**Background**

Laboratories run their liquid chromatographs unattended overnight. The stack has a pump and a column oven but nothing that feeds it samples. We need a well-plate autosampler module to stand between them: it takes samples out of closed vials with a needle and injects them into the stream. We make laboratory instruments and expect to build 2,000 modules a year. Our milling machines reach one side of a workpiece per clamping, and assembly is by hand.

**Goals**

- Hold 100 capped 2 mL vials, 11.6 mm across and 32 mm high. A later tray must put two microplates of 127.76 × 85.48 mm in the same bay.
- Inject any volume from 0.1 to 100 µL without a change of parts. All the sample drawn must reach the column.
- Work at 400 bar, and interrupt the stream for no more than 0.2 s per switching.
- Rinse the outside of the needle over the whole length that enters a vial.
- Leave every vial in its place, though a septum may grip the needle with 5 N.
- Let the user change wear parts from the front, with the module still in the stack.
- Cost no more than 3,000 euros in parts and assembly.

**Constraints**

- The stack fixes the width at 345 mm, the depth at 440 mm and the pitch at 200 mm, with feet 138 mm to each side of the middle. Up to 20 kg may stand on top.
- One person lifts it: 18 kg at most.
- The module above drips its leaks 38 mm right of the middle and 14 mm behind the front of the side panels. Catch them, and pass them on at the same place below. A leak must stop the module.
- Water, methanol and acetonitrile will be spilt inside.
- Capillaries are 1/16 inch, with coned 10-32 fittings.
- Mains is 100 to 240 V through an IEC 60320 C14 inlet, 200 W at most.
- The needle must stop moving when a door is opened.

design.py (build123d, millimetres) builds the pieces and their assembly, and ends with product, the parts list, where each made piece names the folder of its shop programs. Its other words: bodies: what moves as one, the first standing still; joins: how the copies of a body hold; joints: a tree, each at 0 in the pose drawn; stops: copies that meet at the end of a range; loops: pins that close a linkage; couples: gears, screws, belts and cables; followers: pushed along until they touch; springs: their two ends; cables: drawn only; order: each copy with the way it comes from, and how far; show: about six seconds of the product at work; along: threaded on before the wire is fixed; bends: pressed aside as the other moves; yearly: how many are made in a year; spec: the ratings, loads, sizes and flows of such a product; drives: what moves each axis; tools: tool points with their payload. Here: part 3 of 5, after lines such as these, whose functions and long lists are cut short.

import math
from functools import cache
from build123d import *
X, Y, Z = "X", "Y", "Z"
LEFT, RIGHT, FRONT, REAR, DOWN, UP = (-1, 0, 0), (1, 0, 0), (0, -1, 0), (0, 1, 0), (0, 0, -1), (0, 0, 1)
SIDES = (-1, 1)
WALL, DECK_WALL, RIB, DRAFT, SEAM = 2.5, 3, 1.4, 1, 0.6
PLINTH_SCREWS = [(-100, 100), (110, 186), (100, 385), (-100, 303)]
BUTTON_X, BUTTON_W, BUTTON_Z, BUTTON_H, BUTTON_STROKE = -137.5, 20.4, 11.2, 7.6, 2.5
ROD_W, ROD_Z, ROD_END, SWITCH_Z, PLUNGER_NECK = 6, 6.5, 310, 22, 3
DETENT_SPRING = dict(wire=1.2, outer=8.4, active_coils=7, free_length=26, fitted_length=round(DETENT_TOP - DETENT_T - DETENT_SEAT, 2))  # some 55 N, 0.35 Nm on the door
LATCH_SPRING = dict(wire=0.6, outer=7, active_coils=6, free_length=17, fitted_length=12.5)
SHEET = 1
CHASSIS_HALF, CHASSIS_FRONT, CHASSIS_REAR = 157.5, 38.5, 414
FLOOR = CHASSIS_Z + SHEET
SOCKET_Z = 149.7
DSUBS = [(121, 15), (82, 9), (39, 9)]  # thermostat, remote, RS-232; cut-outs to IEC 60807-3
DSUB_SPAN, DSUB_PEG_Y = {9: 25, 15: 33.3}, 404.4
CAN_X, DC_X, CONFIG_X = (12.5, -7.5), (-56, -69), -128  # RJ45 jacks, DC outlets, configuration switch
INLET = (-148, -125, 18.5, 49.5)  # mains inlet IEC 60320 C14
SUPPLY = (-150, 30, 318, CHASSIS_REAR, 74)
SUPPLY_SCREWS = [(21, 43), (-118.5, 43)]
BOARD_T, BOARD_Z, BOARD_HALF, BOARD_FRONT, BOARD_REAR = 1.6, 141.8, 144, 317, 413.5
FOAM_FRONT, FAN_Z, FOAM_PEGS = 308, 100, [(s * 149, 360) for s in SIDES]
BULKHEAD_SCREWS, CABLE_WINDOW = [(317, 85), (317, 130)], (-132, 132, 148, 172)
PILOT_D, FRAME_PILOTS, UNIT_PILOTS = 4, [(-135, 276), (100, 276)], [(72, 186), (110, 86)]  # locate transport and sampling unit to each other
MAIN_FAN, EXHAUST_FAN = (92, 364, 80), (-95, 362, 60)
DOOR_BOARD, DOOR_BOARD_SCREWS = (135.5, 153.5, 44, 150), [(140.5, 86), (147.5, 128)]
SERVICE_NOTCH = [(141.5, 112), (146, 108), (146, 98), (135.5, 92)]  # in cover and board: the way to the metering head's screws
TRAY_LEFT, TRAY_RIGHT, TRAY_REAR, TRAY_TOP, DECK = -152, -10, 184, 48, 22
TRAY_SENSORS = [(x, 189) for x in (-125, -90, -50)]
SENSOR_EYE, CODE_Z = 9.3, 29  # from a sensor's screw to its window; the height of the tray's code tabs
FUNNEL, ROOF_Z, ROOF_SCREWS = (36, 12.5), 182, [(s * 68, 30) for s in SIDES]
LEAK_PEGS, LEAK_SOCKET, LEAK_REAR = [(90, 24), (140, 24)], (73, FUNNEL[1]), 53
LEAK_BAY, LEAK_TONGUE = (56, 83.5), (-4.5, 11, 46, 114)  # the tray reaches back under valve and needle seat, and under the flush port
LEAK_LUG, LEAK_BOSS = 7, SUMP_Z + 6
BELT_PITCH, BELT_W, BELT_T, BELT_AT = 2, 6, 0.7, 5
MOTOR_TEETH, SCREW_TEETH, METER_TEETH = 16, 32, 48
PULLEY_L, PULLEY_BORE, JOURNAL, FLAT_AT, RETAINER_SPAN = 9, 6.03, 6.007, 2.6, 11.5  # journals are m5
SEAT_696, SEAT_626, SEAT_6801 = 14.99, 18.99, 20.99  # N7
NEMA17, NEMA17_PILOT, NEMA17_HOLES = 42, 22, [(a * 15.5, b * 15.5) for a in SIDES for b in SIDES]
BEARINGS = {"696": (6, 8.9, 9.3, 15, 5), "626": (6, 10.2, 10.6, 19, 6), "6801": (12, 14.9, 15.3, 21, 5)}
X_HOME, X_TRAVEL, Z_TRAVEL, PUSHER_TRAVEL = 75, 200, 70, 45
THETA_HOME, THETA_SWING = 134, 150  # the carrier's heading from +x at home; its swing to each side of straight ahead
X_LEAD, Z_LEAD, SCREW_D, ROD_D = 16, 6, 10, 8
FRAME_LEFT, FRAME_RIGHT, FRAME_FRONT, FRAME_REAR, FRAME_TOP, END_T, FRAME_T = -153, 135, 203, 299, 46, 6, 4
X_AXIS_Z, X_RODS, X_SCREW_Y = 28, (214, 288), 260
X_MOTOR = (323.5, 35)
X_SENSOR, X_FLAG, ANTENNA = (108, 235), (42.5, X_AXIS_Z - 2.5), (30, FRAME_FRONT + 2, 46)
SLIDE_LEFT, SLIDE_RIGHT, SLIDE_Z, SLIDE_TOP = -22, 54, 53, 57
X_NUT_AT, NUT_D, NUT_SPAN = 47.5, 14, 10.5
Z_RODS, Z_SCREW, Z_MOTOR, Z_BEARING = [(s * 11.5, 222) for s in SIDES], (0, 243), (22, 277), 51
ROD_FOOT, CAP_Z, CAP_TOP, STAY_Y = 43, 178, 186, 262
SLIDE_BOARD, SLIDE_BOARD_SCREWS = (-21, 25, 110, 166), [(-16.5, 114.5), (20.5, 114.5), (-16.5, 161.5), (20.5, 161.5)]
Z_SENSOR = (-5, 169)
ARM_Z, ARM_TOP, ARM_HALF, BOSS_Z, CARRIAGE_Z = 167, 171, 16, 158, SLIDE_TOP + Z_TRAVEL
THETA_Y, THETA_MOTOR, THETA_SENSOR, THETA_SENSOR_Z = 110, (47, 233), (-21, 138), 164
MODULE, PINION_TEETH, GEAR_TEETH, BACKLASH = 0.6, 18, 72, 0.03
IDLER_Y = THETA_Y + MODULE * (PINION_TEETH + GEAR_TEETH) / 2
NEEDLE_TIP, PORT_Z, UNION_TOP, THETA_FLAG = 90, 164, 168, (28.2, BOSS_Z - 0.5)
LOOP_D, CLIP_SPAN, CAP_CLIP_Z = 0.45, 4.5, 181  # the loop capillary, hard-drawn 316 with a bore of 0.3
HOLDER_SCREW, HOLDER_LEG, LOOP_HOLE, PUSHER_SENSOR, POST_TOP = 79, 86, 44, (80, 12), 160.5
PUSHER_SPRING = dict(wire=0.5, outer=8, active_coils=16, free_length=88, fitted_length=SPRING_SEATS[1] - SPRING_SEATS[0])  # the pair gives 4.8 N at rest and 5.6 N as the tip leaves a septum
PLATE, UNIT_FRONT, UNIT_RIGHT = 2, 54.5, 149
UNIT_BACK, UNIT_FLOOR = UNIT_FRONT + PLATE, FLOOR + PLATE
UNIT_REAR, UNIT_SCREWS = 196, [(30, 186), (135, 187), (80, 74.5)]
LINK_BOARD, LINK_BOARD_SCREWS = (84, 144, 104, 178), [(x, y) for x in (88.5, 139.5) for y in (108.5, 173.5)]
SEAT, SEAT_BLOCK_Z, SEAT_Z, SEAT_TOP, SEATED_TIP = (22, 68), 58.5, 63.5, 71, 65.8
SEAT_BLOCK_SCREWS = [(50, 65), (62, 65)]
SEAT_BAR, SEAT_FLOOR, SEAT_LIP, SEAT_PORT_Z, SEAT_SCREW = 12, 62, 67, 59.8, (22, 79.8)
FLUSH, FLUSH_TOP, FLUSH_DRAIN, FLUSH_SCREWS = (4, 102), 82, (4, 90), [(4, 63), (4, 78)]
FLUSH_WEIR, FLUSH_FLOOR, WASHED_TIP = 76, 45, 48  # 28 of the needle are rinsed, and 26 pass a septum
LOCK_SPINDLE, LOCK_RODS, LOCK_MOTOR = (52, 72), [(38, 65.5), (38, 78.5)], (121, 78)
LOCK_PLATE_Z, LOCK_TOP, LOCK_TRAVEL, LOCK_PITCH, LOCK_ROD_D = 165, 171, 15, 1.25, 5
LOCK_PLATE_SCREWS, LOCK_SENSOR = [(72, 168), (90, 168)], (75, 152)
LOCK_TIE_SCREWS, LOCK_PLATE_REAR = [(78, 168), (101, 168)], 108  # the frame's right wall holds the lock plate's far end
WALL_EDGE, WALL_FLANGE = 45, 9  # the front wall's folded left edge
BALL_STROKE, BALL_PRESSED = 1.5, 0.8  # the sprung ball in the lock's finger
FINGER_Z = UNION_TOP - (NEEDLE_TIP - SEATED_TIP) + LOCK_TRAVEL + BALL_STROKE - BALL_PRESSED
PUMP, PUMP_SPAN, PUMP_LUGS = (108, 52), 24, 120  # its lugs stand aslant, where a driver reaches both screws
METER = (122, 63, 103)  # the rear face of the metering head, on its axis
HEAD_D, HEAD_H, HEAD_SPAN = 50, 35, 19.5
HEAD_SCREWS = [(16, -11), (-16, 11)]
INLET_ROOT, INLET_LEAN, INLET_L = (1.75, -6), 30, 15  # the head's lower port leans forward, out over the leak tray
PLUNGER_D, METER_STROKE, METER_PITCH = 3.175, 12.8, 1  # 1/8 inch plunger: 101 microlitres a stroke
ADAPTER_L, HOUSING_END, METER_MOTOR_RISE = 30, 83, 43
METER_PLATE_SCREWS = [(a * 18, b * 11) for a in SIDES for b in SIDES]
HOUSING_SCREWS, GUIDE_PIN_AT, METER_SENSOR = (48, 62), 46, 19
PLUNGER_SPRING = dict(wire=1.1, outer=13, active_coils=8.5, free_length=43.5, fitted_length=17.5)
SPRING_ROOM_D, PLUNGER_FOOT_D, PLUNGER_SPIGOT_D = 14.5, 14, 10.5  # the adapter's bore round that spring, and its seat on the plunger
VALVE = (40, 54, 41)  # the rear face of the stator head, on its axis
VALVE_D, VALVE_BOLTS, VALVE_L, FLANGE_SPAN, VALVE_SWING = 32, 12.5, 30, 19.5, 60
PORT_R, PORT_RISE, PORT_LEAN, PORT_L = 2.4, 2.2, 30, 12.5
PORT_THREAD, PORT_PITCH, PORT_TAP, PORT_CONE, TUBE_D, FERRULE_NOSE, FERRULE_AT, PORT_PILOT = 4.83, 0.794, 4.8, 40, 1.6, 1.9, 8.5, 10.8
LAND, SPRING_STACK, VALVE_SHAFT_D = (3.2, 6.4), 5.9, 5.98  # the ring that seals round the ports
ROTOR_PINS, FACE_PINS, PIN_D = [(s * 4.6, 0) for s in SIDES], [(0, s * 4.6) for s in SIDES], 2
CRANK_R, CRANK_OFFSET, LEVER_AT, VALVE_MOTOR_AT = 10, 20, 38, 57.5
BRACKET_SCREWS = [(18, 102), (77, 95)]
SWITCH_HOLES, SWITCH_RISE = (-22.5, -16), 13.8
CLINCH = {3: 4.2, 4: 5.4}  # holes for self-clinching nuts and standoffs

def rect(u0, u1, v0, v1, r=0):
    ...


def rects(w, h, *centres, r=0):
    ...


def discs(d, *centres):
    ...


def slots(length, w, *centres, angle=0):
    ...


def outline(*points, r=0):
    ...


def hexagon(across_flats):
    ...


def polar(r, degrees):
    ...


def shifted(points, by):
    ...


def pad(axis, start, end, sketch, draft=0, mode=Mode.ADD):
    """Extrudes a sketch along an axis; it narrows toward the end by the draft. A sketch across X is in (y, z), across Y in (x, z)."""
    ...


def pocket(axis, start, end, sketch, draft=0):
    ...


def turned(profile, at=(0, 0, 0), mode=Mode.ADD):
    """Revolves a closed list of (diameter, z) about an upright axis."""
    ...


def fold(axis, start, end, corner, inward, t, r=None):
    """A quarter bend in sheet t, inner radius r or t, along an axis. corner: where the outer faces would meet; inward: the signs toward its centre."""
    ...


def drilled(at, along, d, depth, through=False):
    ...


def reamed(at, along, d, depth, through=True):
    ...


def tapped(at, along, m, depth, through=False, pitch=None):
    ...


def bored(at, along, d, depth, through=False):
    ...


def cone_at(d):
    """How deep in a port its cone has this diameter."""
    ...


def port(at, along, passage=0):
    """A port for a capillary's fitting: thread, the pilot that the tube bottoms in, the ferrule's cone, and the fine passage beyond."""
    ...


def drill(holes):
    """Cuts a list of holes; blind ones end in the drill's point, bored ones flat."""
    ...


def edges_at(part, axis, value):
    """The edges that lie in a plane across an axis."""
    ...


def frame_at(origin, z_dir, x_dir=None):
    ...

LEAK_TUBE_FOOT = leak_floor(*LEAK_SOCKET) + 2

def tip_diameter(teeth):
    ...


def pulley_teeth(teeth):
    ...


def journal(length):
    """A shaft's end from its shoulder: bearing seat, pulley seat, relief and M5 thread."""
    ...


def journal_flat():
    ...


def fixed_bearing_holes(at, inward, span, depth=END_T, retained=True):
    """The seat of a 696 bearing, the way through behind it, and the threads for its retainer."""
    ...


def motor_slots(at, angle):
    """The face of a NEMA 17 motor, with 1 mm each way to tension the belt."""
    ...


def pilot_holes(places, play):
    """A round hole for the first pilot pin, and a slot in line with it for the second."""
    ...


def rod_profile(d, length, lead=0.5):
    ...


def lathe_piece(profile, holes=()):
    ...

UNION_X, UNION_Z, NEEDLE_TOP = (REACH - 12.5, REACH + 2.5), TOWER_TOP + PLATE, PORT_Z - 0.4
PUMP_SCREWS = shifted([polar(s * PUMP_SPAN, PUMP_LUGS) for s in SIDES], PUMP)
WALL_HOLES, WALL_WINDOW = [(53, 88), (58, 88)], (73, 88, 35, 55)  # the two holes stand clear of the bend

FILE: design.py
def make_sampling_frame():
    """The lock plate ties the front wall's top to the right wall, so that each stiffens the other."""
    t, knee, flat, left = PLATE, FLOOR + 2 * PLATE, UNIT_RIGHT - 2 * PLATE, LEAK_TONGUE[1] + 1
    low, high = BLOCK_TOP + 2.5, LOCK_PLATE_Z - 0.5
    with BuildPart() as frame:
        floor = outline((left, LEAK_BAY[1] + 1), (58, LEAK_BAY[1] + 1), (58, UNIT_FRONT + 2 * t), (flat, UNIT_FRONT + 2 * t), (flat, UNIT_REAR - 2 * t), (left, UNIT_REAR - 2 * t))
        pad(Z, FLOOR, UNIT_FLOOR, floor - discs(4.5, *UNIT_SCREWS) - discs(CLINCH[3], *LINK_BOARD_SCREWS, *BRACKET_SCREWS) - discs(8, PLINTH_SCREWS[1]) - pilot_holes(UNIT_PILOTS, 0.1))
        fold(X, 58, 141, (UNIT_FRONT, FLOOR), (1, 1), t)
        front = outline((58, knee), (141, knee), (141, PUMP[1]), (PUMP[0] + 18, PUMP[1] + 13), (PUMP[0] + 8, PUMP[1] + 22), (PUMP[0] - 4, 80), (96, 80), (96, LOCK_TOP), (WALL_EDGE, LOCK_TOP), (WALL_EDGE, SEAT_BLOCK_Z), (58, SEAT_BLOCK_Z))
        front -= rect(0, WALL_EDGE + 2 * t, low, high)
        pad(Y, UNIT_FRONT, UNIT_BACK, front - discs(30.6, PUMP) - rect(*WALL_WINDOW, 1.5) - discs(2.6, *WALL_HOLES) - discs(3.4, *SEAT_BLOCK_SCREWS, *LOCK_PLATE_SCREWS) - discs(CLINCH[3], *PUMP_SCREWS, LOCK_SENSOR))
        fold(Z, low + t, high - t, (WALL_EDGE, UNIT_FRONT), (1, 1), t)
        pad(X, WALL_EDGE, WALL_EDGE + t, rect(UNIT_FRONT + 2 * t, UNIT_FRONT + WALL_FLANGE, low + t, high - t))
        fold(X, left, 141, (UNIT_REAR, FLOOR), (-1, 1), t)
        pad(Y, UNIT_REAR - t, UNIT_REAR, rect(left, 141, knee, 56))
        fold(Y, 64, 188, (UNIT_RIGHT, FLOOR), (-1, 1), t)
        right = outline((64, knee), (188, knee), (188, 56), (138, 116), (LOCK_PLATE_REAR, 130), (LOCK_PLATE_REAR, LOCK_TOP + 2), (72, LOCK_TOP + 2), (72, 74), (64, 60))
        pad(X, UNIT_RIGHT - t, UNIT_RIGHT, right - discs(4.5, *[(METER[1] + s, METER[2]) for s in HOUSING_SCREWS]) - discs(3.4, *LOCK_TIE_SCREWS))
    return frame.part


BLOCK_TOP, BLOCK_STEP = 72, 33
SEAT_BLOCK_HOLES = ([tapped((x, y, SEAT_Z), DOWN, 3, SEAT_Z - SEAT_BLOCK_Z, True) for x, y in (SEAT_SCREW, *FLUSH_SCREWS)]
                    + [reamed((x, y, BLOCK_TOP), DOWN, LOCK_ROD_D - 0.03, BLOCK_TOP - SEAT_BLOCK_Z) for x, y in LOCK_RODS])
SEAT_BLOCK_EDGE_HOLES = [tapped((x, UNIT_BACK, z), REAR, 3, 7.5) for x, z in SEAT_BLOCK_SCREWS]


def seat_block_plan():
    """With a fork for the seat union; what the seat spills drips through it into the leak tray."""
    return rect(FLUSH[0] - 6, 68, UNIT_BACK, 83.5, 3) - rect(SEAT[0] - SEAT_BAR / 2 - 0.04, SEAT[0] + SEAT_BAR / 2 + 0.04, 40, SEAT[1] + 8.5, 3)


def make_seat_block():
    with BuildPart() as block:
        pad(Z, SEAT_BLOCK_Z, BLOCK_TOP, seat_block_plan())
        pocket(Z, SEAT_Z, BLOCK_TOP, rect(-10, BLOCK_STEP, 0, 100))
        drill(SEAT_BLOCK_HOLES + SEAT_BLOCK_EDGE_HOLES)
    return block.part


# The seat is changed from above: its body screws into the union and clamps it on the floor there. The body's funnel steers the needle into the seat's cone.
UNION_HEAD = SEAT_FLOOR + SEAT_BAR / 2
SEAT_UNION_Y, SEAT_HEEL = (SEAT[1] - 12.5, 83), SEAT[1] + 5.3
SEAT_THREAD = dict(male=True, d=8, pitch=0.75, start=SEAT_FLOOR + 1.6, end=SEAT_LIP - 0.2)
SEAT_BODY = [(4, SEAT_FLOOR + 0.4), (6.6, SEAT_FLOOR + 0.4), (7, SEAT_FLOOR + 0.6), (7, SEAT_FLOOR + 1.6), (8, SEAT_FLOOR + 2.1), (8, SEAT_LIP - 0.2), (6.9, SEAT_LIP - 0.2), (6.9, UNION_HEAD + 0.3),
             (12, UNION_HEAD + 0.3), (12, SEAT_TOP - 0.3), (11.4, SEAT_TOP), (5.9, SEAT_TOP), (1.3, SEAT_TOP - 2.3), (1.3, SEAT_LIP), (4, SEAT_LIP)]
SEAT_FLATS, SEAT_THROAT = 10, SEATED_TIP - 0.09
SEAT_MOUTH = round(0.4 + 2 * (SEAT_LIP - SEAT_THROAT) * math.tan(math.radians(30)), 2)
SEAT_INSERT = [(0.4, SEAT_FLOOR), (2.4, SEAT_FLOOR), (3.97, SEAT_FLOOR + 0.4), (3.97, SEAT_LIP), (SEAT_MOUTH, SEAT_LIP), (0.4, SEAT_THROAT)]
SEAT_PORT = ((SEAT[0], SEAT_UNION_Y[0], SEAT_PORT_Z), REAR)
SEAT_UNION_HOLES = [bored((*SEAT, UNION_HEAD), DOWN, 7.25, UNION_HEAD - SEAT_FLOOR), tapped((*SEAT, UNION_HEAD), DOWN, 8, 4.6, True, SEAT_THREAD["pitch"]),
                    drilled((*SEAT_SCREW, UNION_HEAD), DOWN, 3.2, UNION_HEAD - SEAT_Z, True)]
SEAT_PORT_HOLES = port(*SEAT_PORT, 1.8) + [drilled((*SEAT, SEAT_FLOOR), DOWN, 0.5, SEAT_FLOOR - SEAT_PORT_Z)]
LOCK_ARM_Z, FINGER_TOP = (144, LOCK_TOP - 6.5), FINGER_Z + 9.5
FINGER_RELIEF, FLAG_STEP = (30, FINGER_Z + 3), (60, LOCK_SENSOR[1] + 1)  # 3 of room over the pusher's rods; the sensor sees the flag only in the last millimetre before the lock is open
LOCK_STOP = LOCK_ARM_Z[0] - LOCK_TRAVEL - 0.7  # a clip on each rod ends the stroke
LOCK_ROD = rod_profile(LOCK_ROD_D, LOCK_TOP - SEAT_BLOCK_Z)
LOCK_ROD[3:3] = [(d, LOCK_STOP - SEAT_BLOCK_Z + z) for d, z in ((LOCK_ROD_D, 0), (4, 0), (4, 0.9), (LOCK_ROD_D, 0.9))]
LOCK_SCREW = [(0, -48), (6.4, -48), (8, -47.2), (8, -9), (6.2, -9), (6.2, -6.5), (8.5, -6.5), (8.5, -5)] + journal(5)
LOCK_THREAD = dict(male=True, d=8, pitch=LOCK_PITCH, start=-48, end=-9)


def make_seat_union():
    """Its port faces the door, where a spanner reaches the fitting."""
    with BuildPart() as union:
        pad(Y, *SEAT_UNION_Y, rects(SEAT_BAR, SEAT_BAR, (SEAT[0], SEAT_FLOOR)))
        pocket(Y, SEAT_HEEL, SEAT_UNION_Y[1], rect(0, 50, 0, SEAT_Z))
        drill(SEAT_UNION_HOLES + SEAT_PORT_HOLES)
    return union.part


def make_seat_body():
    with BuildPart() as body:
        turned(SEAT_BODY)
        flats(SEAT_FLATS, UNION_HEAD, SEAT_TOP)
    return body.part


def make_needle_seat():
    """Bought, of PEEK. Bedded under the lock's 49 N its cone bears 74 N/mm2, against the 40 of the liquid and the 120 that it takes."""
    return lathe_piece(SEAT_INSERT)


def flush_plan(inset, front):
    return rect(FLUSH[0] - 8 + inset, FLUSH[0] + 8 - inset, front, FLUSH[1] + 8 - inset, 3 - inset)


def make_flush_port():
    """A deep cup that the pump fills from below. Two posts hold the pusher's foot 6 over its rim, so that it overflows into the trough; the trough's sides run on as the ribs of its flange."""
    t, (x, y), front, top = 2, FLUSH, UNIT_BACK + 1.5, FLUSH_TOP - 2
    with BuildPart() as flush:
        pad(Z, SEAT_Z, top, flush_plan(0, front), DRAFT / 2)
        pocket(Z, top, SEAT_Z + t, flush_plan(t - 0.2, FLUSH_DRAIN[1] - 5), DRAFT / 2)
        pocket(Z, top, SEAT_Z + t + 0.5, rect(x - 6.2, x + 6.2, 0, FLUSH_DRAIN[1] - 6.8), DRAFT / 2)
        pocket(X, x - 9, x + 9, outline((50, 68), (front + 4, 68), (FLUSH_DRAIN[1] - 7, 73), (y - 5, top), (50, top)))
        pocket(Z, top, 71, rects(3, 6, (x + 3.4, y + 7)), DRAFT)  # a blocked drain spills here, into the leak tray
        pad(Z, SEAT_Z + t, FLUSH_WEIR, discs(8.8, FLUSH), DRAFT)
        pad(Z, SEAT_Z + t, FLUSH_TOP, rects(2, 3.6, *[(x, y + s * 5) for s in SIDES]), DRAFT / 2)
        pad(Z, SEAT_Z, FLUSH_FLOOR - t, discs(8.8, FLUSH), DRAFT)
        pocket(Z, FLUSH_WEIR, FLUSH_FLOOR, discs(5.2, FLUSH), DRAFT)
        pad(Z, FLUSH_FLOOR - t, FLUSH_FLOOR - t - 6, discs(4, FLUSH), DRAFT)
        pad(Z, SEAT_Z, SEAT_Z - 6, discs(4.8, FLUSH_DRAIN), DRAFT)
        pocket(Z, FLUSH_FLOOR - t - 6, FLUSH_FLOOR, discs(1.5, FLUSH))
        pocket(Z, SEAT_Z - 6, SEAT_Z + t + 0.5, discs(3, FLUSH_DRAIN) + discs(3.2, *FLUSH_SCREWS))
    return flush.part


def make_lock_rod():
    return lathe_piece(LOCK_ROD)


def make_lock_spindle():
    with BuildPart() as spindle:
        turned(LOCK_SCREW)
        journal_flat()
    return spindle.part


LOCK_ARM_HOLES = ([tapped((*LOCK_SPINDLE, LOCK_ARM_Z[0]), UP, 8, LOCK_ARM_Z[1] - LOCK_ARM_Z[0], True), tapped((*SEAT, FINGER_RELIEF[1]), UP, 8, FINGER_TOP - FINGER_RELIEF[1], True)]
                  + [reamed((x, y, LOCK_ARM_Z[0]), UP, LOCK_ROD_D + 0.03, LOCK_ARM_Z[1] - LOCK_ARM_Z[0]) for x, y in LOCK_RODS])
FINGER_END = BLOCK_STEP - 2


def lock_arm_plan():
    (x, y), front, rear = SEAT, 60.5, 83.5
    flag = [(41, front), (45, front + 4), (69, front + 4), (69, front + 11)]  # behind the wall's flange, and past the position sensor
    return outline((x - 7, front), *flag, (59, rear), (BLOCK_STEP, rear), (x - 7, y + 5), r=2.8)


def make_lock_arm():
    with BuildPart() as arm:
        pad(Z, LOCK_ARM_Z[0], FINGER_TOP, lock_arm_plan())
        pocket(Z, FINGER_TOP, LOCK_ARM_Z[1], rect(FINGER_END, 100, 0, 100))
        pocket(Z, FINGER_TOP, FLAG_STEP[1], rect(FLAG_STEP[0], 100, 0, 100))
        pocket(Z, LOCK_ARM_Z[0], FINGER_Z, rect(0, BLOCK_STEP, 0, 100))
        pocket(Z, LOCK_ARM_Z[0], FINGER_RELIEF[1], rect(0, FINGER_RELIEF[0], 0, 100))
        drill(LOCK_ARM_HOLES)
    return arm.part


LOCK_PLATE_HOLES = fixed_bearing_holes((*LOCK_SPINDLE, LOCK_TOP), DOWN, RIGHT) + [reamed((x, y, LOCK_TOP), DOWN, LOCK_ROD_D + 0.02, LOCK_TOP - LOCK_PLATE_Z) for x, y in LOCK_RODS] + [
    drilled((*UNIT_SCREWS[2], LOCK_TOP), DOWN, 9, LOCK_TOP - LOCK_PLATE_Z, True)]  # lets a key through to the screw below
LOCK_PLATE_EDGE_HOLES = [tapped((x, UNIT_BACK, z), REAR, 3, 7.5) for x, z in LOCK_PLATE_SCREWS] + [tapped((UNIT_RIGHT - PLATE, y, z), LEFT, 3, 7.5) for y, z in LOCK_TIE_SCREWS]


def lock_plate_plan():
    return outline((32, UNIT_BACK), (UNIT_RIGHT - PLATE, UNIT_BACK), (UNIT_RIGHT - PLATE, LOCK_PLATE_REAR), (100, LOCK_PLATE_REAR), (100, 84), (32, 84), r=5)


def make_lock_plate():
    with BuildPart() as plate:
        pad(Z, LOCK_PLATE_Z, LOCK_TOP, lock_plate_plan() - motor_slots(LOCK_MOTOR, 0))
        drill(LOCK_PLATE_HOLES + LOCK_PLATE_EDGE_HOLES)
    return plate.part


# ---------------------------------------------------------------- metering drive: z runs to the rear from the head's rear face, y points down
HEAD = [(0, -23), (29, -23), (30, -22.5), (30, -12), (HEAD_D - 1, -12), (HEAD_D, -11.5), (HEAD_D, 0), (10.02, 0), (10.02, -1.5), (6.4, -1.5), (6.4, -4.5), (3.5, -4.5), (3.5, -19.5), (0, -20.55)]
INLET_WAY = (0, *polar(-1, -INLET_LEAN))
inlet_at = lambda length: (0, *shifted([polar(length, -INLET_LEAN)], INLET_ROOT)[0])
HEAD_PORTS = [((0, -15, -17.5), (0, 1, 0)), (inlet_at(INLET_L), INLET_WAY)]
INLET_FACE = [bored(inlet_at(INLET_L + 3), INLET_WAY, 8, 3)]
HEAD_HOLES = [drilled((s * HEAD_SPAN, 0, 0), DOWN, 4.5, 12, True) for s in SIDES] + [drilled((x, y, 0), DOWN, 3.4, 12, True) for x, y in HEAD_SCREWS]
HEAD_PORT_HOLES = port(*HEAD_PORTS[0], 2.9) + port(*HEAD_PORTS[1], INLET_L - PORT_PILOT + 0.4)
ADAPTER = [(10.02, 0), (HEAD_D, 0), (HEAD_D, 6), (28, 6), (28, ADAPTER_L), (19.97, ADAPTER_L), (19.97, ADAPTER_L + 2.7), (19.4, ADAPTER_L + 3), (16.5, ADAPTER_L + 3), (16.5, 25), (SPRING_ROOM_D, 25), (SPRING_ROOM_D, 5.5), (4, 5.5), (4, 3), (10.02, 3)]
ADAPTER_HOLES = [drilled((s * HEAD_SPAN, 0, 0), UP, 4.5, 6, True) for s in SIDES] + [tapped((x, y, 0), UP, 3, 6, True) for x, y in HEAD_SCREWS]
WEEP = (0, 14, 11)  # what passes the plunger seal leaves here, by a tube to the leak tray
WEEP_HOLES = [dict(tapped(WEEP, (0, -1, 0), 5, WEEP[1] - SPRING_ROOM_D / 2 + 1, True), beyond=3.2)]
SUPPORT_RING = [(3.3, -1.5), (9.4, -1.5), (9.98, -1.2), (9.98, 2.7), (9.4, 3), (3.3, 3)]
NUT_FRONT, NUT_REAR = 27, 55
METER_NUT = [(0, NUT_FRONT), (15.3, NUT_FRONT), (15.94, NUT_FRONT + 0.3), (15.94, NUT_REAR - 0.3), (15.3, NUT_REAR), (8, NUT_REAR), (8, 33), (7, 33), (7, 31), (0, 28.9)]
NUT_THREAD = dict(male=False, d=8, pitch=METER_PITCH, start=NUT_REAR, end=33)
NUT_HOLES = [reamed((0, 8, GUIDE_PIN_AT), (0, -1, 0), 3.97, 5.5)]
METER_SCREW = [(0, -36), (6.8, -36), (8, -35.4), (8, -15.5), (6.5, -15.5), (6.5, -13.5), (9.5, -13.5), (9.5, -12)] + journal(12)
METER_THREAD = dict(male=True, d=8, pitch=METER_PITCH, start=-36, end=-15.5)
HOUSING_REAR_HOLES = [reamed((0, 0, HOUSING_END), DOWN, 16, HOUSING_END - ADAPTER_L), bored((0, 0, HOUSING_END), DOWN, SEAT_626, 12)] + [tapped((x, y, HOUSING_END), DOWN, 3, 7) for x, y in METER_PLATE_SCREWS]
HOUSING_FRONT_HOLES = [bored((0, 0, ADAPTER_L), UP, 20, 3.3)] + [tapped((s * HEAD_SPAN, 0, ADAPTER_L), UP, 4, 9.5) for s in SIDES]
HOUSING_UNDER_HOLES = [tapped((METER_SENSOR, HEAD_H / 2, GUIDE_PIN_AT), (0, -1, 0), 3, 5)]
HOUSING_SIDE_HOLES = [tapped((HEAD_D / 2, 0, s), LEFT, 4, 7.5) for s in HOUSING_SCREWS]


def flats(across, z0, z1):
    pocket(Z, z0, z1, rects(80, 20, *[(0, s * (across / 2 + 10)) for s in SIDES]))


def make_metering_head():
    with BuildPart() as head:
        turned(HEAD)
        flats(HEAD_H, -13, 0)
        drill(HEAD_HOLES + INLET_FACE + HEAD_PORT_HOLES)
    return head.part


def make_metering_adapter():
    with BuildPart() as adapter:
        turned(ADAPTER)
        flats(HEAD_H, 0, 7)
        drill(ADAPTER_HOLES + WEEP_HOLES)
    return adapter.part


def make_support_ring():
    return lathe_piece(SUPPORT_RING)


def make_metering_nut():
    return lathe_piece(METER_NUT, NUT_HOLES)


def make_metering_spindle():
    with BuildPart() as spindle:
        turned(METER_SCREW)
        journal_flat()
    return spindle.part


def guide_slot():
    return slots(METER_STROKE + 4.1, 4.1, (0, GUIDE_PIN_AT + METER_STROKE / 2), angle=90)


def make_metering_housing():
    with BuildPart() as housing:
        pad(Z, ADAPTER_L, HOUSING_END, rects(HEAD_D, HEAD_H, (0, 0)))
        pocket(Y, HEAD_H / 2, 7, guide_slot())  # keeps the nut from turning
        drill(HOUSING_REAR_HOLES + HOUSING_FRONT_HOLES + HOUSING_UNDER_HOLES + HOUSING_SIDE_HOLES)
    return housing.part


def make_metering_motor_plate():
    with BuildPart() as plate:
        shape = rect(-22.5, 22.5, -METER_MOTOR_RISE - 22, HEAD_H / 2 - 1, 3)
        pad(Z, HOUSING_END, HOUSING_END + PLATE, shape - discs(15) - discs(3.4, *METER_PLATE_SCREWS) - motor_slots((0, -METER_MOTOR_RISE), 90))
    return plate.part


# ---------------------------------------------------------------- injection valve: z runs to the front from the stator head's rear face
LEAN = math.radians(PORT_LEAN)
PORT_MOUTH = (PORT_R + PORT_L * math.sin(LEAN), PORT_RISE + PORT_L * math.cos(LEAN))
crown = lambda r: round(PORT_MOUTH[1] - (r - PORT_MOUTH[0]) * math.tan(LEAN), 2)
PORT_ANGLES = [60 - 60 * k for k in range(6)]  # ports 1 to 6, clockwise
PORTS = [((*polar(PORT_MOUTH[0], a), PORT_MOUTH[1]), (*polar(math.sin(LEAN), a), math.cos(LEAN))) for a in PORT_ANGLES]
BOLTS, BOLT_SEAT = [polar(VALVE_BOLTS, a) for a in (30, 150, 270)], 8
STATOR_HEAD = [(0, 0), (VALVE_D - 0.6, 0), (VALVE_D, 0.3), (VALVE_D, crown(VALVE_D / 2)), (9, crown(4.5)), (0, crown(4.5))]
STATOR_BOLT_HOLES = [h for x, y in BOLTS for h in (drilled((x, y, 13), DOWN, 3.4, 13, True), bored((x, y, 13), DOWN, 5.8, 13 - BOLT_SEAT))]
STATOR_PORT_HOLES = ([h for at, out in PORTS for h in port(at, tuple(-k for k in out), PORT_L - PORT_PILOT + 0.1)] + [drilled((*polar(PORT_R, a), 0), UP, 0.5, PORT_RISE) for a in PORT_ANGLES]
                     + [reamed((x, y, 0), UP, PIN_D - 0.02, 2.5, False) for x, y in FACE_PINS])
STATOR_RING = [(13.1, 0), (VALVE_D - 0.6, 0), (VALVE_D, -0.3), (VALVE_D, -7.7), (VALVE_D - 0.6, -8), (17, -8), (17, -6), (13.1, -6)]
STATOR_RING_HOLES = [drilled((x, y, 0), DOWN, 3.4, 8, True) for x, y in BOLTS]
GROOVES, GROOVE_W, GROOVE_DEPTH = (0, 120, 240), 0.5, 0.25
VALVE_SHAFT = [(0, -6), (12.96, -6), (12.96, -12), (VALVE_SHAFT_D, -12), (VALVE_SHAFT_D, -43.6), (5.2, -44), (0, -44)]
LEVER_T, LEVER_REACH, LEVER_PIN = 6, CRANK_OFFSET + CRANK_R, 2.5
VALVE_SHAFT_HOLES = [reamed((x, y, -6), DOWN, PIN_D - 0.02, 2.5, False) for x, y in ROTOR_PINS] + [drilled((0, 3, -LEVER_AT - LEVER_T / 2), (0, -1, 0), LEVER_PIN, 6, True)]
# The shaft floats in the pressure screw, which sets the springs to 1350 N and takes up the rotor's wear.
STACK_TOP = -16.5
VALVE_THREAD, PRESSURE_THREAD = dict(male=False, d=15, pitch=1, start=-VALVE_L, end=-23), dict(male=True, d=15, pitch=1, start=7, end=1.8)
VALVE_BODY = [(13.1, -8), (VALVE_D - 0.6, -8), (VALVE_D, -8.3), (VALVE_D, 3 - VALVE_L), (46, 3 - VALVE_L), (46, -VALVE_L), (15, -VALVE_L), (15, -23), (14, -23), (14, -21), (13.1, -21)]
PRESSURE_SCREW = [(6.03, 0), (13.4, 0), (13.4, 1.8), (15, 1.8), (15, 6.3), (13.6, 7), (6.03, 7)]
PRESSURE_SCREW_HOLES = [drilled((s * 5, 0, 7), DOWN, 1.8, 3) for s in SIDES]  # for a pin spanner
VALVE_BODY_HOLES = [tapped((x, y, -8), DOWN, 3, 10) for x, y in BOLTS] + [drilled((s * FLANGE_SPAN, 0, 3 - VALVE_L), DOWN, 3.4, 3, True) for s in SIDES]
CRANK = [(5.02, 0), (27.4, 0), (28, 0.3), (28, 7.2), (27.4, 7.5), (5.02, 7.5)]
CRANK_HOLES = [reamed((CRANK_R, 0, 7.5), DOWN, 3.97, 7.5), tapped((-14, 0, 3.75), RIGHT, 3, 12.5, True)]
LEVER_HOLES = [reamed((0, 0, -LEVER_AT), DOWN, 6, LEVER_T)]
LEVER_EDGE_HOLES = [drilled((0, 7, -LEVER_AT - LEVER_T / 2), (0, -1, 0), LEVER_PIN, 14, True)]


def make_stator_head():
    return lathe_piece(STATOR_HEAD, STATOR_BOLT_HOLES + STATOR_PORT_HOLES)


def make_stator_ring():
    return lathe_piece(STATOR_RING, STATOR_RING_HOLES)


def make_valve_shaft():
    return lathe_piece(VALVE_SHAFT, VALVE_SHAFT_HOLES)


def make_pressure_screw():
    return lathe_piece(PRESSURE_SCREW, PRESSURE_SCREW_HOLES)


def make_valve_body():
    with BuildPart() as body:
        turned(VALVE_BODY)
        flats(VALVE_D + 1, -VALVE_L, 4 - VALVE_L)
        drill(VALVE_BODY_HOLES)
    return body.part


def lever_plan():
    with BuildSketch(mode=Mode.PRIVATE) as plan:
        add([discs(14), slots(LEVER_REACH + 10, 10, (LEVER_REACH / 2, 0)), slots(18, 5, (-6.5, 0))])
        fillet([v for v in plan.vertices() if abs(math.hypot(v.X, v.Y) - 7) < 0.01 and 1 < abs(v.Y) < 6], 3)
        add(slots(17.6, 4.06, (LEVER_REACH - 6.6, 0)), mode=Mode.SUBTRACT)
    return plan.sketch


def make_valve_lever():
    """The crank pin slides in its slot."""
    with BuildPart() as lever:
        pad(Z, -LEVER_AT, -LEVER_AT - LEVER_T, lever_plan())
        drill(LEVER_HOLES + LEVER_EDGE_HOLES)
    return lever.part


def make_valve_crank():
    return lathe_piece(CRANK, CRANK_HOLES)


BRACKET_Y = (VALVE[1] + VALVE_L, VALVE[1] + VALVE_MOTOR_AT)
FLANGE_SCREWS = [(VALVE[0] + s * FLANGE_SPAN, VALVE[2]) for s in SIDES]


def make_valve_bracket():
    t, (front, back), (x, _, z) = PLATE, BRACKET_Y, VALVE
    motor, knee = (x + CRANK_OFFSET, z), UNIT_FLOOR + 2 * PLATE
    switches = [(x + a, z + s * SWITCH_RISE) for a in SWITCH_HOLES for s in SIDES]
    with BuildPart() as bracket:
        pad(Z, UNIT_FLOOR, UNIT_FLOOR + t, rect(12, 82, front + 2 * t, back - 2 * t) - discs(3.4, *BRACKET_SCREWS))
        fold(X, 12, 65, (front, UNIT_FLOOR), (1, 1), t)
        gate = discs(12, (x, z)) + rect(x - 4, x + 4, z, 70) + rect(x, x + 9, z + 10, 70)  # the shaft drops in from above
        pad(Y, front, front + t, rect(12, 65, knee, 60.5) - gate - discs(CLINCH[3], *switches, *FLANGE_SCREWS) - discs(6.5, (motor[0] - 15.5, z - 15.5)))
        fold(X, 39, 82, (back, UNIT_FLOOR), (-1, 1), t)
        pad(Y, back - t, back, rect(39, 82, knee, z + 21) - discs(NEMA17_PILOT + 0.3, motor) - discs(3.4, *shifted(NEMA17_HOLES, motor)))
    return bracket.part


# ---------------------------------------------------------------- boards, bare; each lies about its own corner with its parts up
def board(w, h, holes=()):
    with BuildPart() as blank:
        pad(Z, 0, BOARD_T, rect(0, w, 0, h) - discs(3.2, *holes) if holes else rect(0, w, 0, h))
    return blank.part


def board_layout(box, screws, mirrored=False):
    """Width, height and holes of a board from its place; an upright one that faces the rear is seen mirrored."""
    u0, u1, v0, v1 = box
    return u1 - u0, v1 - v0, [(u1 - u if mirrored else u - u0, v - v0) for u, v in screws]


MAIN_LAYOUT = board_layout((-BOARD_HALF, BOARD_HALF, BOARD_FRONT, BOARD_REAR), [])
LINK_LAYOUT = board_layout(LINK_BOARD, LINK_BOARD_SCREWS)
SLIDE_LAYOUT = board_layout(SLIDE_BOARD, SLIDE_BOARD_SCREWS, True)
DOOR_LAYOUT = board_layout(DOOR_BOARD, DOOR_BOARD_SCREWS, True)


def make_main_board():
    pegs = [(x + s * DSUB_SPAN[pins] / 2, DSUB_PEG_Y) for x, pins in DSUBS for s in SIDES] + [(x + s * 5.7, 407.4) for x in CAN_X for s in SIDES]  # of the rear sockets
    return board(*MAIN_LAYOUT[:2], shifted(pegs, (BOARD_HALF, -BOARD_FRONT)))


def make_connector_board():
    return board(*LINK_LAYOUT)


def make_slide_board():
    return board(*SLIDE_LAYOUT)


DOOR_CORNERS = [(DOOR_BOARD[0], DOOR_BOARD[2]), (DOOR_BOARD[1], DOOR_BOARD[2]), (DOOR_BOARD[1], DOOR_BOARD[3]), (SERVICE_NOTCH[0][0], DOOR_BOARD[3]), *SERVICE_NOTCH]


def make_door_board():
    with BuildPart() as blank:
        pad(Z, 0, BOARD_T, outline(*board_layout(DOOR_BOARD, DOOR_CORNERS, True)[2]) - discs(3.2, *DOOR_LAYOUT[2]))
    return blank.part


# ---------------------------------------------------------------- springs and bought parts
def coil(spring):
    return lathe_piece([(spring["outer"] - k * spring["wire"], z) for k, z in ((2, 0), (0, 0), (0, spring["fitted_length"]), (2, spring["fitted_length"]))])


def make_latch_spring():
    return coil(LATCH_SPRING)


def make_detent_spring():
    return coil(DETENT_SPRING)


def make_pusher_spring():
    return coil(PUSHER_SPRING)


def make_plunger_spring():
    return coil(PLUNGER_SPRING)


@cache
def sleeve(bore, outside, length):
    return lathe_piece([(bore, 0), (outside, 0), (outside, length), (bore, length)])


@cache
def cap_screw(m, length):
    head = {2: 3.8, 3: 5.5, 4: 7}[m]
    return lathe_piece([(0, -length), (m, -length), (m, 0), (head, 0), (head, m), (0, m)])


@cache
def button_screw(m, length):
    return lathe_piece([(0, -length), (m, -length), (m, 0), (1.9 * m, 0), (1.9 * m, 0.1 * m), (0.8 * m, 0.55 * m), (0, 0.55 * m)])


@cache
def tapping_screw(d, length):
    return lathe_piece([(0, -length), (0.2 * d, -length), (d, 0.8 * d - length), (d, 0), (1.9 * d, 0), (1.9 * d, 0.45 * d), (1.25 * d, 0.83 * d), (0, 0.83 * d)])


@cache
def pin(d, length, start=0):
    return lathe_piece([(0, start), (d, start), (d, start + length), (0, start + length)])


@cache
def thin_nut(m, across_flats, height):
    with BuildPart() as nut:
        pad(Z, 0, height, hexagon(across_flats) - discs(m))
    return nut.part


def make_pulley_nut():
    """With a nylon insert."""
    with BuildPart() as nut:
        pad(Z, 0, 4.7, hexagon(8) - discs(5))
        turned([(5, 4.7), (7.5, 4.7), (6.4, 6.2), (5, 6.2)])
    return nut.part


@cache
def clinch_nut(m):
    body, height = {3: (6.3, 1.5), 4: (7.9, 2)}[m]
    return lathe_piece([(m, -0.9), (CLINCH[m], -0.9), (CLINCH[m], 0), (body, 0), (body, height), (m, height)])


def ball_plunger():
    """Case and ball of a spring plunger M8; z = 0 is the case's front."""
    case = lathe_piece([(4.25, 0), (8, 0), (8, 16), (0, 16), (0, 3 + BALL_STROKE), (4.6, 3 + BALL_STROKE), (4.6, 0.55)])
    with BuildPart() as ball:
        with Locations((0, 0, 2.25 - BALL_STROKE)):
            Sphere(2.25)
    return case, ball.part


def make_earth_lug():
    with BuildPart() as lug:
        pad(Z, 0, 0.8, discs(8) + rect(-9, 0, -1.5, 1.5) - discs(4.3))
        pad(X, -7, -14, discs(4, (0, 2)))
    return lug.part


def make_leak_sensor():
    with BuildPart() as sensor:
        pad(Z, -5.5, 3, discs(6))
        pad(Z, 0, 1, slots(LEAK_LUG + 5, 5, (LEAK_LUG / 2, 0)) - discs(2.4, (LEAK_LUG, 0)))
    return sensor.part


def make_edge_strip():
    """On the sill of the bulkhead's window."""
    x0, x1, sill, _ = CABLE_WINDOW
    with BuildPart() as strip:
        pad(X, x0 + 4, x1 - 4, rect(FOAM_FRONT - SHEET - 0.7, FOAM_FRONT + 0.7, sill - 3, sill + 1, 0.5) - rect(FOAM_FRONT - SHEET + 0.02, FOAM_FRONT - 0.02, sill - 4, sill))
    return strip.part


def e_clip(groove, outside, t):
    with BuildPart() as clip:
        pad(Z, 0, t, discs(outside) - discs(groove) - rect(0, outside, -0.42 * groove, 0.42 * groove))
    return clip.part


def rings(name):
    bore, inner, outer, outside, width = BEARINGS[name]
    return sleeve(bore, inner, width), sleeve(outer, outside, width)


def stepper(length, shaft, stub=0):
    """Case and rotor of a NEMA 17 motor: its face is z = 0, its plug is on +x; stub: the shaft's length behind it."""
    with BuildPart() as case:
        with BuildSketch() as face:
            Rectangle(NEMA17, NEMA17)
            chamfer(face.vertices(), 4)
        extrude(amount=-length)
        pad(Z, 0, 2, discs(NEMA17_PILOT))
        pad(Z, 1 - length, 10 - length, rect(NEMA17 / 2, NEMA17 / 2 + 5, -8, 8))
        pocket(Z, 2, -length, discs(5.1))
        pocket(Z, -5.5, 5.5 - length, discs(22.4))
        pocket(Z, 0, -4.5, discs(3, *NEMA17_HOLES))
    with BuildPart() as rotor:
        pad(Z, -length - stub, shaft, discs(5))
        pad(Z, -5.6, 5.6 - length, discs(22))
        pocket(Z, 2.2, shaft, rect(-5, -2, -5, 5))
    return case.part, rotor.part


def make_encoder():
    """Optical, under its cap on the rear of a motor."""
    with BuildPart() as encoder:
        pad(Z, 0, -12, discs(30) + rect(0, 21, -8, 8))
        chamfer(edges_at(encoder, Z, -12), 1)
        pocket(Z, 0, -9, discs(24))
    return encoder.part


def make_code_wheel():
    with BuildPart() as wheel:
        turned([(4.98, -1.5), (9, -1.5), (9, -4), (22, -4), (22, -4.6), (9, -4.6), (9, -7.5), (4.98, -7.5)])
    return wheel.part

def make_motor_pulley():
    """z = 0 is the middle of its teeth; the hub lies toward -z."""
    with BuildPart() as wheel:
        pad(Z, -3.5, 3.5, pulley_teeth(MOTOR_TEETH))
        pad(Z, 3.5, 4.5, discs(13))
        pad(Z, -3.5, -9.5, discs(13))
        pocket(Z, -9.5, 4.5, discs(4.98) - rect(-5, -2, -5, 5))
    return wheel.part


def belt(teeth, centres):
    """Round a pulley at the origin and the motor's on +x; drawn without its teeth."""
    def loop(extra):
        big, small = tip_diameter(teeth) / 2 + extra, tip_diameter(MOTOR_TEETH) / 2 + extra
        a = math.degrees(math.acos((big - small) / centres))
        ends = [polar(big, s * a) for s in SIDES] + shifted([polar(small, s * a) for s in SIDES], (centres, 0))
        with BuildSketch(mode=Mode.PRIVATE) as area:
            with BuildLine():
                ThreePointArc(ends[0], (-big, 0), ends[1])
                Line(ends[1], ends[3])
                ThreePointArc(ends[3], (centres + small, 0), ends[2])
                Line(ends[2], ends[0])
            make_face()
        return area.sketch

    with BuildPart() as band:
        pad(Z, BELT_AT, BELT_AT + BELT_W, loop(BELT_T) - loop(0))
    return band.part


def lead_screw(length):
    """Rolled, with journals at both ends; length runs between the outer faces of its bearings."""
    with BuildPart() as screw:
        turned([(0, -length), (JOURNAL, -length), (JOURNAL, 5 - length), (8.5, 5 - length), (8.5, 6.5 - length), (SCREW_D, 6.5 - length), (SCREW_D, -6.5), (8.5, -6.5), (8.5, -5)] + journal(5))
        journal_flat()
    return screw.part


def make_lead_nut():
    with BuildPart() as nut:
        pad(Z, 0, 4, slots(28, 17) - discs(3.4, *[(s * NUT_SPAN, 0) for s in SIDES]))
        pad(Z, 0, -16, discs(NUT_D))
        pocket(Z, 4, -16, discs(SCREW_D + 0.06))
    return nut.part


def reflex_sensor(looks):
    """With one screw lug; its two lenses look along Z, or out of its end along X."""
    with BuildPart() as sensor:
        pad(Z, 0, 4.5, rect(-4, 14, -4, 4, 1) - discs(3.2))
        if looks == Z:
            pocket(Z, 4.5, 4, discs(2.4, *[(SENSOR_EYE + s * 1.6, 0) for s in SIDES]))
        else:
            pocket(X, 14, 13.5, discs(2.4, *[(s * 1.6, 2) for s in SIDES]))
    return sensor.part


def ferrule():
    return [(0, -FERRULE_AT), (FERRULE_NOSE, -FERRULE_AT), (3.8, -cone_at(3.8)), (3.8, 0.2 - PORT_TAP), (PORT_THREAD, 0.2 - PORT_TAP), (PORT_THREAD, 3.5)]


def make_fitting():
    """Nut and ferrule on the end of a capillary; z = 0 is the port's mouth."""
    with BuildPart() as fitting:
        turned(ferrule() + [(0, 3.5)])
        pad(Z, 3.5, 8, hexagon(6.35))
        pad(Z, -FERRULE_AT, -PORT_PILOT, discs(TUBE_D - 0.01))
        pocket(Z, -PORT_PILOT, 8, discs(0.35))
    return fitting.part


def make_needle():
    """Thinner where it enters a vial. Its point of 50 degrees seals with its rim in the seat's 60; it buckles at 75 N or more, against the lock's 49."""
    length = NEEDLE_TOP - NEEDLE_TIP
    return lathe_piece([(0.25, 0), (0.5, 0), (1, 0.54), (1, 28), (1.6, 28.7), (1.6, length), (0.25, length)])


def make_plunger():
    return lathe_piece([(0, -18.8), (PLUNGER_D, -18.8), (PLUNGER_D, 19), (PLUNGER_SPIGOT_D, 19), (PLUNGER_SPIGOT_D, 23), (PLUNGER_FOOT_D, 23), (PLUNGER_FOOT_D, NUT_FRONT), (0, NUT_FRONT)])


def stator_disc(low, high, *lands):
    """Only its raised rings bear: the disc springs give them 56 N/mm2 and more, against the 40 of the liquid."""
    with BuildPart() as disc:
        pad(Z, low, high, discs(13) - discs(PIN_D + 0.04, *FACE_PINS))
        for start, end in lands:
            pad(Z, start, end, discs(LAND[1]) - discs(LAND[0]))
        pocket(Z, -3, 0, discs(0.5, *[polar(PORT_R, a) for a in PORT_ANGLES]))
    return disc.part


def make_stator_face():
    return stator_disc(-2.8, -1, (-3, -2.8))


def make_stator_gasket():
    """PEEK: it seals the six passages between the ceramic and the ground face of the stator head."""
    return stator_disc(-0.85, -0.15, (-1, -0.85), (-0.15, 0))


def make_rotor_seal():
    """Three grooves, each from one port to the next."""
    with BuildPart() as rotor:
        pad(Z, -6, -3, discs(13) - discs(PIN_D + 0.05, *ROTOR_PINS))
        with BuildSketch(Plane.XY.offset(-3)):
            for a in GROOVES:
                SlotArc(Edge.make_circle(PORT_R, start_angle=a - VALVE_SWING / 2, end_angle=a + VALVE_SWING / 2), GROOVE_W)
        extrude(amount=-GROOVE_DEPTH, mode=Mode.SUBTRACT)
    return rotor.part


def make_nipple():
    with BuildPart() as nipple:
        turned([(0, -4), (5, -4), (5, 0), (3, 0), (3, 6), (3.6, 6), (2.6, 8.5), (0, 8.5)])
        pad(Z, 0, 2.5, hexagon(7))
        pocket(Z, -4, 8.5, discs(1.8))
    return nipple.part


def make_loop_clip():
    """About its screw; the capillary snaps into its eye, and runs along x."""
    with BuildPart() as clip:
        pad(Z, 0, 1, rect(-3, 3, -CLIP_SPAN, 3) - discs(3.2))
        pad(X, -3, 3, discs(3, (-CLIP_SPAN, 1.5)))
        pocket(X, -3, 3, discs(LOOP_D + 0.1, (-CLIP_SPAN, 1.5)))
    return clip.part


LEAD_WAY = (0, -1.8)  # the pusher's lead lies beside the loop in the theta shaft


def make_loop_bush():
    """Rubber, slit from the side: it grips the loop and the pusher's lead in the top of the theta shaft."""
    with BuildPart() as bush:
        turned([(0, -6), (5.4, -6), (6.04, -5.4), (6.04, 0), (9, 0), (9, 1), (0, 1)])
        pocket(Z, -6, 1, discs(LOOP_D + 0.1) + discs(1.2, LEAD_WAY))
    return bush.part


def make_power_lamp():
    """z = 0 is its tip."""
    with BuildPart() as lamp:
        turned([(0, 0), (3, 0), (3, 4.3), (3.8, 4.3), (3.8, 5.3), (0, 5.3)])
        fillet(edges_at(lamp, Z, 0), 1.4)
    return lamp.part


def make_flex_clamp():
    """For a flat cable 21 wide, which runs along x."""
    with BuildPart() as clamp:
        pad(X, -6, 6, rect(-13, 13, 0, 3.6, 0.6) - rect(-11, 11, 0.8, 2.4))
    return clamp.part


def make_pilot_pin():
    """Its head stays under the sheet, and its ribbed collar bites into the hole."""
    return lathe_piece([(0, -0.5), (6, -0.5), (6, 0), (PILOT_D + 0.1, 0), (PILOT_D + 0.1, SHEET - 0.1), (PILOT_D, SHEET), (PILOT_D, 5), (PILOT_D - 1, 6), (0, 6)])


def make_reflector():
    with BuildPart() as foil:
        pad(Z, 0, 0.2, rects(6, 3, (0, 0)))
    return foil.part


LEAF_ROOT, LEAF_PRESSED = (-5.4, -3.6), 4.8


def microswitch():
    """Its body, and its leaf about the root."""
    with BuildPart() as body:
        pad(Z, -2.9, 2.9, rect(-6.4, 6.4, -4, 2.5) - discs(2.1, *[(s * (SWITCH_HOLES[1] - SWITCH_HOLES[0]) / 2, 0) for s in SIDES]))
        pocket(Z, -2, 2, discs(1.2, LEAF_ROOT))
    with BuildPart() as leaf:
        pad(Z, -2, 2, discs(1.2) + rect(-0.15, 0.15, -2.3, 0) + rect(-0.15, 15.4, -2.3, -2))
    return body.part, leaf.part


def wash_pump():
    """Cassette and motor, and the roller carrier inside; z = 0 is the mounting face."""
    with BuildPart() as pump:
        pad(Z, 0, 20, discs(38))
        fillet(edges_at(pump, Z, 20), 3)
        pad(Z, 0, 3, slots(2 * PUMP_SPAN + 8, 10, angle=PUMP_LUGS) - discs(3.4, *[polar(s * PUMP_SPAN, PUMP_LUGS) for s in SIDES]))
        pad(X, -14, -26, discs(4, *[(s * 9, 11) for s in SIDES]))
        pad(Z, 0, -40, discs(30))
        pocket(Z, 4, 17, discs(28))
        pocket(Z, -30, 20, discs(4.1))
    with BuildPart() as rollers:
        pad(Z, -30, 19, discs(4))
        pad(Z, 4.1, 6, discs(24))
        pad(Z, 6, 16.9, discs(8, *[polar(9, a) for a in (0, 120, 240)]))
    return pump.part, rollers.part


def fan(size):
    with BuildPart() as unit:
        pad(Z, 0, 25, rects(size, size, (0, 0), r=3) - discs(size - 3))
        pad(Z, 0, 2, rects(size - 1, 3, (0, 0)) + rects(3, size - 1, (0, 0)))
        pad(Z, 0, 23, discs(size * 0.42))
        with PolarLocations(0, 7):
            with Locations(Location((size * 0.32, 0, 13), (50, 0, 0))):
                Box(size * 0.27, 20, 1)
    return unit.part


def make_supply():
    x0, x1, y0, y1, top = SUPPLY
    with BuildPart() as supply:
        pad(Z, FLOOR, top, rect(x0, x1, y0, y1))
        pocket(Y, y1, y1 - 16, rect(INLET[0] + 3, INLET[1] - 3, INLET[2] + 3, INLET[3] - 3, 2))
        pad(Y, y1 - 16, y1 - 3, rects(4, 2, (-139, 27), (-135, 34), (-139, 41)))
        pocket(Y, y1, y1 - 9, discs(4, *SUPPLY_SCREWS))
        pocket(Y, y0, y0 + 2, discs(4.7, (BUTTON_X, SWITCH_Z)))
        pocket(Y, y0 + 2, y0 + 4.5 + BUTTON_STROKE, discs(6.2, (BUTTON_X, SWITCH_Z)))
        pocket(Z, top, top - 1, slots(44, 3, *[(EXHAUST_FAN[0], EXHAUST_FAN[1] + 6 * k) for k in range(-3, 4)]))
    return supply.part


def make_switch_plunger():
    inside = SUPPLY[2] + 2 - ROD_END
    return lathe_piece([(0, -5.5), (4.6, -5.5), (4.6, -4.05), (PLUNGER_NECK, -4.05), (PLUNGER_NECK, 0), (4.6, 0), (4.6, inside), (6, inside), (6, inside + 2), (0, inside + 2)])


def d_sub(pins):
    """Right-angle socket to IEC 60807-3; the origin is the middle of the flange's face, and the shell points to +y."""
    span, under = DSUB_SPAN[pins], BOARD_Z + BOARD_T - SOCKET_Z
    half, locks = (span - 8.7) / 2, [(s * span / 2, 0) for s in SIDES]
    with BuildPart() as socket:
        pad(Y, 0, -12.5, rect(-span / 2 - 2.9, span / 2 + 2.9, under, -under))
        pad(Y, 0, 6, outline((-half - 0.3, 3.95), (half + 0.3, 3.95), (half - 1.1, -3.95), (1.1 - half, -3.95), r=2.4))
        pad(Z, under, under - 3, discs(3, *shifted(locks, (0, DSUB_PEG_Y - CHASSIS_REAR))))
        rows = [(2.77 * (k - (count - 1) / 2), z) for count, z in ((pins // 2 + 1, 1.42), (pins // 2, -1.42)) for k in range(count)]
        pocket(Y, 6, 1, discs(1.2, *rows))
        pocket(Y, 0, -7, discs(3, *locks))
    return socket.part


def make_screw_lock():
    with BuildPart() as lock:
        pad(Z, 0, 4.8, hexagon(5))
        pad(Z, 0, -6, discs(3))
        pocket(Z, 4.8, 1, discs(2.4))
    return lock.part


def make_antenna():
    """Faces the tag in the tray's rear wall."""
    with BuildPart() as antenna:
        pad(Z, 0, 0.8, slots(28, 11))
        pad(Z, 0.8, 2.5, slots(28, 11) - slots(21, 4))
    return antenna.part


def make_leak_tube():
    """Corrugated; it stands in its socket on the leak tray, and the funnel's stub dips into it."""
    y = FUNNEL[1]
    with BuildPart() as tube:
        with BuildLine(Plane.XZ.offset(-y)) as way:
            FilletPolyline((FUNNEL[0], 171), (FUNNEL[0], 156.5), (72, 156), (85.5, 122), (LEAK_SOCKET[0], 68), (LEAK_SOCKET[0], LEAK_TUBE_FOOT), radius=(8.5, 20, 50, 50))
        path = way.wire()
        along = lambda t: Plane(path.position_at(t), z_dir=path.tangent_at(t))
        sweep((along(0) * discs(9)).faces(), path)
        add([along(k / 50) * pin(11, 1.8) for k in range(1, 49)])
        sweep((along(0) * discs(7.1)).faces(), path, mode=Mode.SUBTRACT)
    return tube.part


def make_vial():
    """2 mL, with its cap; the septum is slit."""
    return lathe_piece([(0, 0), (11.6, 0), (11.6, 22), (9, 24.5), (9, 26), (11, 26), (11, 32), (5.5, 32), (5.5, 31), (1.2, 31), (1.2, 30), (6, 30), (6, 24), (9.6, 21), (9.6, 1), (0, 1)])


# ---------------------------------------------------------------- places
def upright(points, z, way=UP):
    return [frame_at((x, y, z), way, RIGHT) for x, y in points]


def sideways(points, x, way):
    return [frame_at((x, y, z), way, REAR) for y, z in points]


def lengthways(points, y, way):
    return [frame_at((x, y, z), way, RIGHT) for x, z in points]


SLIDE = Pos(X_HOME, 0, 0)
CARRIER = SLIDE * Pos(0, THETA_Y, 0) * Rot(0, 0, THETA_HOME)
X_END = frame_at((FRAME_RIGHT, X_SCREW_Y, X_AXIS_Z), RIGHT, REAR)
Z_END = SLIDE * frame_at((*Z_SCREW, Z_BEARING), DOWN, REAR)
IDLER_END = SLIDE * Pos(0, IDLER_Y, ARM_TOP) * Rot(0, 0, (135 - THETA_HOME) * GEAR_TEETH / PINION_TEETH)  # in mesh with the theta gear
LOCK_END = Pos(*LOCK_SPINDLE, LOCK_TOP)
METERING = frame_at(METER, REAR, RIGHT)
METER_END = METERING * Pos(0, 0, HOUSING_END)
VALVE_AT = frame_at(VALVE, FRONT, RIGHT)
ROTOR = VALVE_AT * Rot(0, 0, VALVE_SWING / 2)
CRANK_AT = VALVE_AT * Pos(CRANK_OFFSET, 0, -LEVER_AT - LEVER_T - 8) * Rot(0, 0, 90 + VALVE_SWING / 2)
PUMP_AT = frame_at((PUMP[0], UNIT_FRONT, PUMP[1]), FRONT, RIGHT)
SWITCHES = [VALVE_AT * Pos(sum(SWITCH_HOLES) / 2, s * SWITCH_RISE, -LEVER_AT - 2.9) * Rot(90 - s * 90, 0, 0) for s in SIDES]
NUTS = [SLIDE * frame_at((X_NUT_AT, X_SCREW_Y, X_AXIS_Z), RIGHT, REAR), SLIDE * Pos(*Z_SCREW, ARM_TOP)]

# The five belt drives, in this order: X, Z, theta, needle lock, metering.
DRIVES = ("X", "Z", "Theta", "Lock", "Metering")
ENDS = [X_END, Z_END, IDLER_END, LOCK_END, METER_END]
MOTORS = [frame_at((FRAME_RIGHT, *X_MOTOR), RIGHT, UP), SLIDE * frame_at((*Z_MOTOR, SLIDE_TOP), DOWN, RIGHT), SLIDE * Pos(*THETA_MOTOR, ARM_Z),
          Pos(*LOCK_MOTOR, LOCK_PLATE_Z) * Rot(0, 0, 180), METER_END * Pos(0, -METER_MOTOR_RISE, 0)]
MOTOR_LENGTHS, MOTOR_WALLS = (34, 34, 20, 34, 34), (PLATE, SLIDE_TOP - SLIDE_Z, ARM_TOP - ARM_Z, LOCK_TOP - LOCK_PLATE_Z, PLATE)
VALVE_MOTOR = VALVE_AT * Pos(CRANK_OFFSET, 0, -VALVE_MOTOR_AT) * Rot(0, 0, 90)
OFFSETS = [(end.inverse() * motor).position for end, motor in zip(ENDS, MOTORS)]
CENTRES = [math.hypot(v.X, v.Y) for v in OFFSETS]
BELTS = [end * Rot(0, 0, math.degrees(math.atan2(v.Y, v.X))) for end, v in zip(ENDS, OFFSETS)]
MOTOR_PULLEYS = [motor * Pos(0, 0, BELT_AT + BELT_W / 2 - v.Z) * Rot(0 if v.Z < -1 else 180, 0, 0) for motor, v in zip(MOTORS, OFFSETS)]
BELT_TEETH = [SCREW_TEETH] * 4 + [METER_TEETH]
RETAINED = [X_END, Z_END, LOCK_END]
# 696 bearings: X fixed and loose, Z fixed and loose, the pinion's two, lock
SMALL_BEARINGS = [X_END * Pos(0, 0, -5), frame_at((FRAME_LEFT, X_SCREW_Y, X_AXIS_Z), RIGHT), Z_END * Pos(0, 0, -5), SLIDE * Pos(*Z_SCREW, CAP_TOP - 5),
                  IDLER_END * Pos(0, 0, -5), SLIDE * Pos(0, IDLER_Y, BOSS_Z), LOCK_END * Pos(0, 0, -5)]
THETA_BEARINGS = [CARRIER * Pos(0, 0, z) for z in (BOSS_Z, ARM_TOP - 5)]
METER_BEARINGS = [METER_END * Pos(0, 0, z) for z in (-12, -6)]
# Home sensors of X, Z, theta and lock, and three for the tray's code; then those that look at the metering drive's pin and at a rod of the pusher
SENSORS = [Pos(*X_SENSOR, 18.5), SLIDE * frame_at((Z_SENSOR[0], STAY_Y, Z_SENSOR[1]), FRONT, RIGHT), SLIDE * frame_at((*THETA_SENSOR, THETA_SENSOR_Z), DOWN, FRONT),
           frame_at((LOCK_SENSOR[0], UNIT_BACK, LOCK_SENSOR[1]), REAR, LEFT), *[Pos(x, y, DECK) for x, y in TRAY_SENSORS]]
END_SENSORS = [METERING * frame_at((METER_SENSOR, HEAD_H / 2, GUIDE_PIN_AT), (0, 1, 0), LEFT), CARRIER * Pos(*PUSHER_SENSOR, POST_TOP) * Rot(0, 0, -11)]
# Foils on the black flags that the home sensors of X, Z and theta look at
drafted = lambda degrees: math.tan(math.radians(degrees))
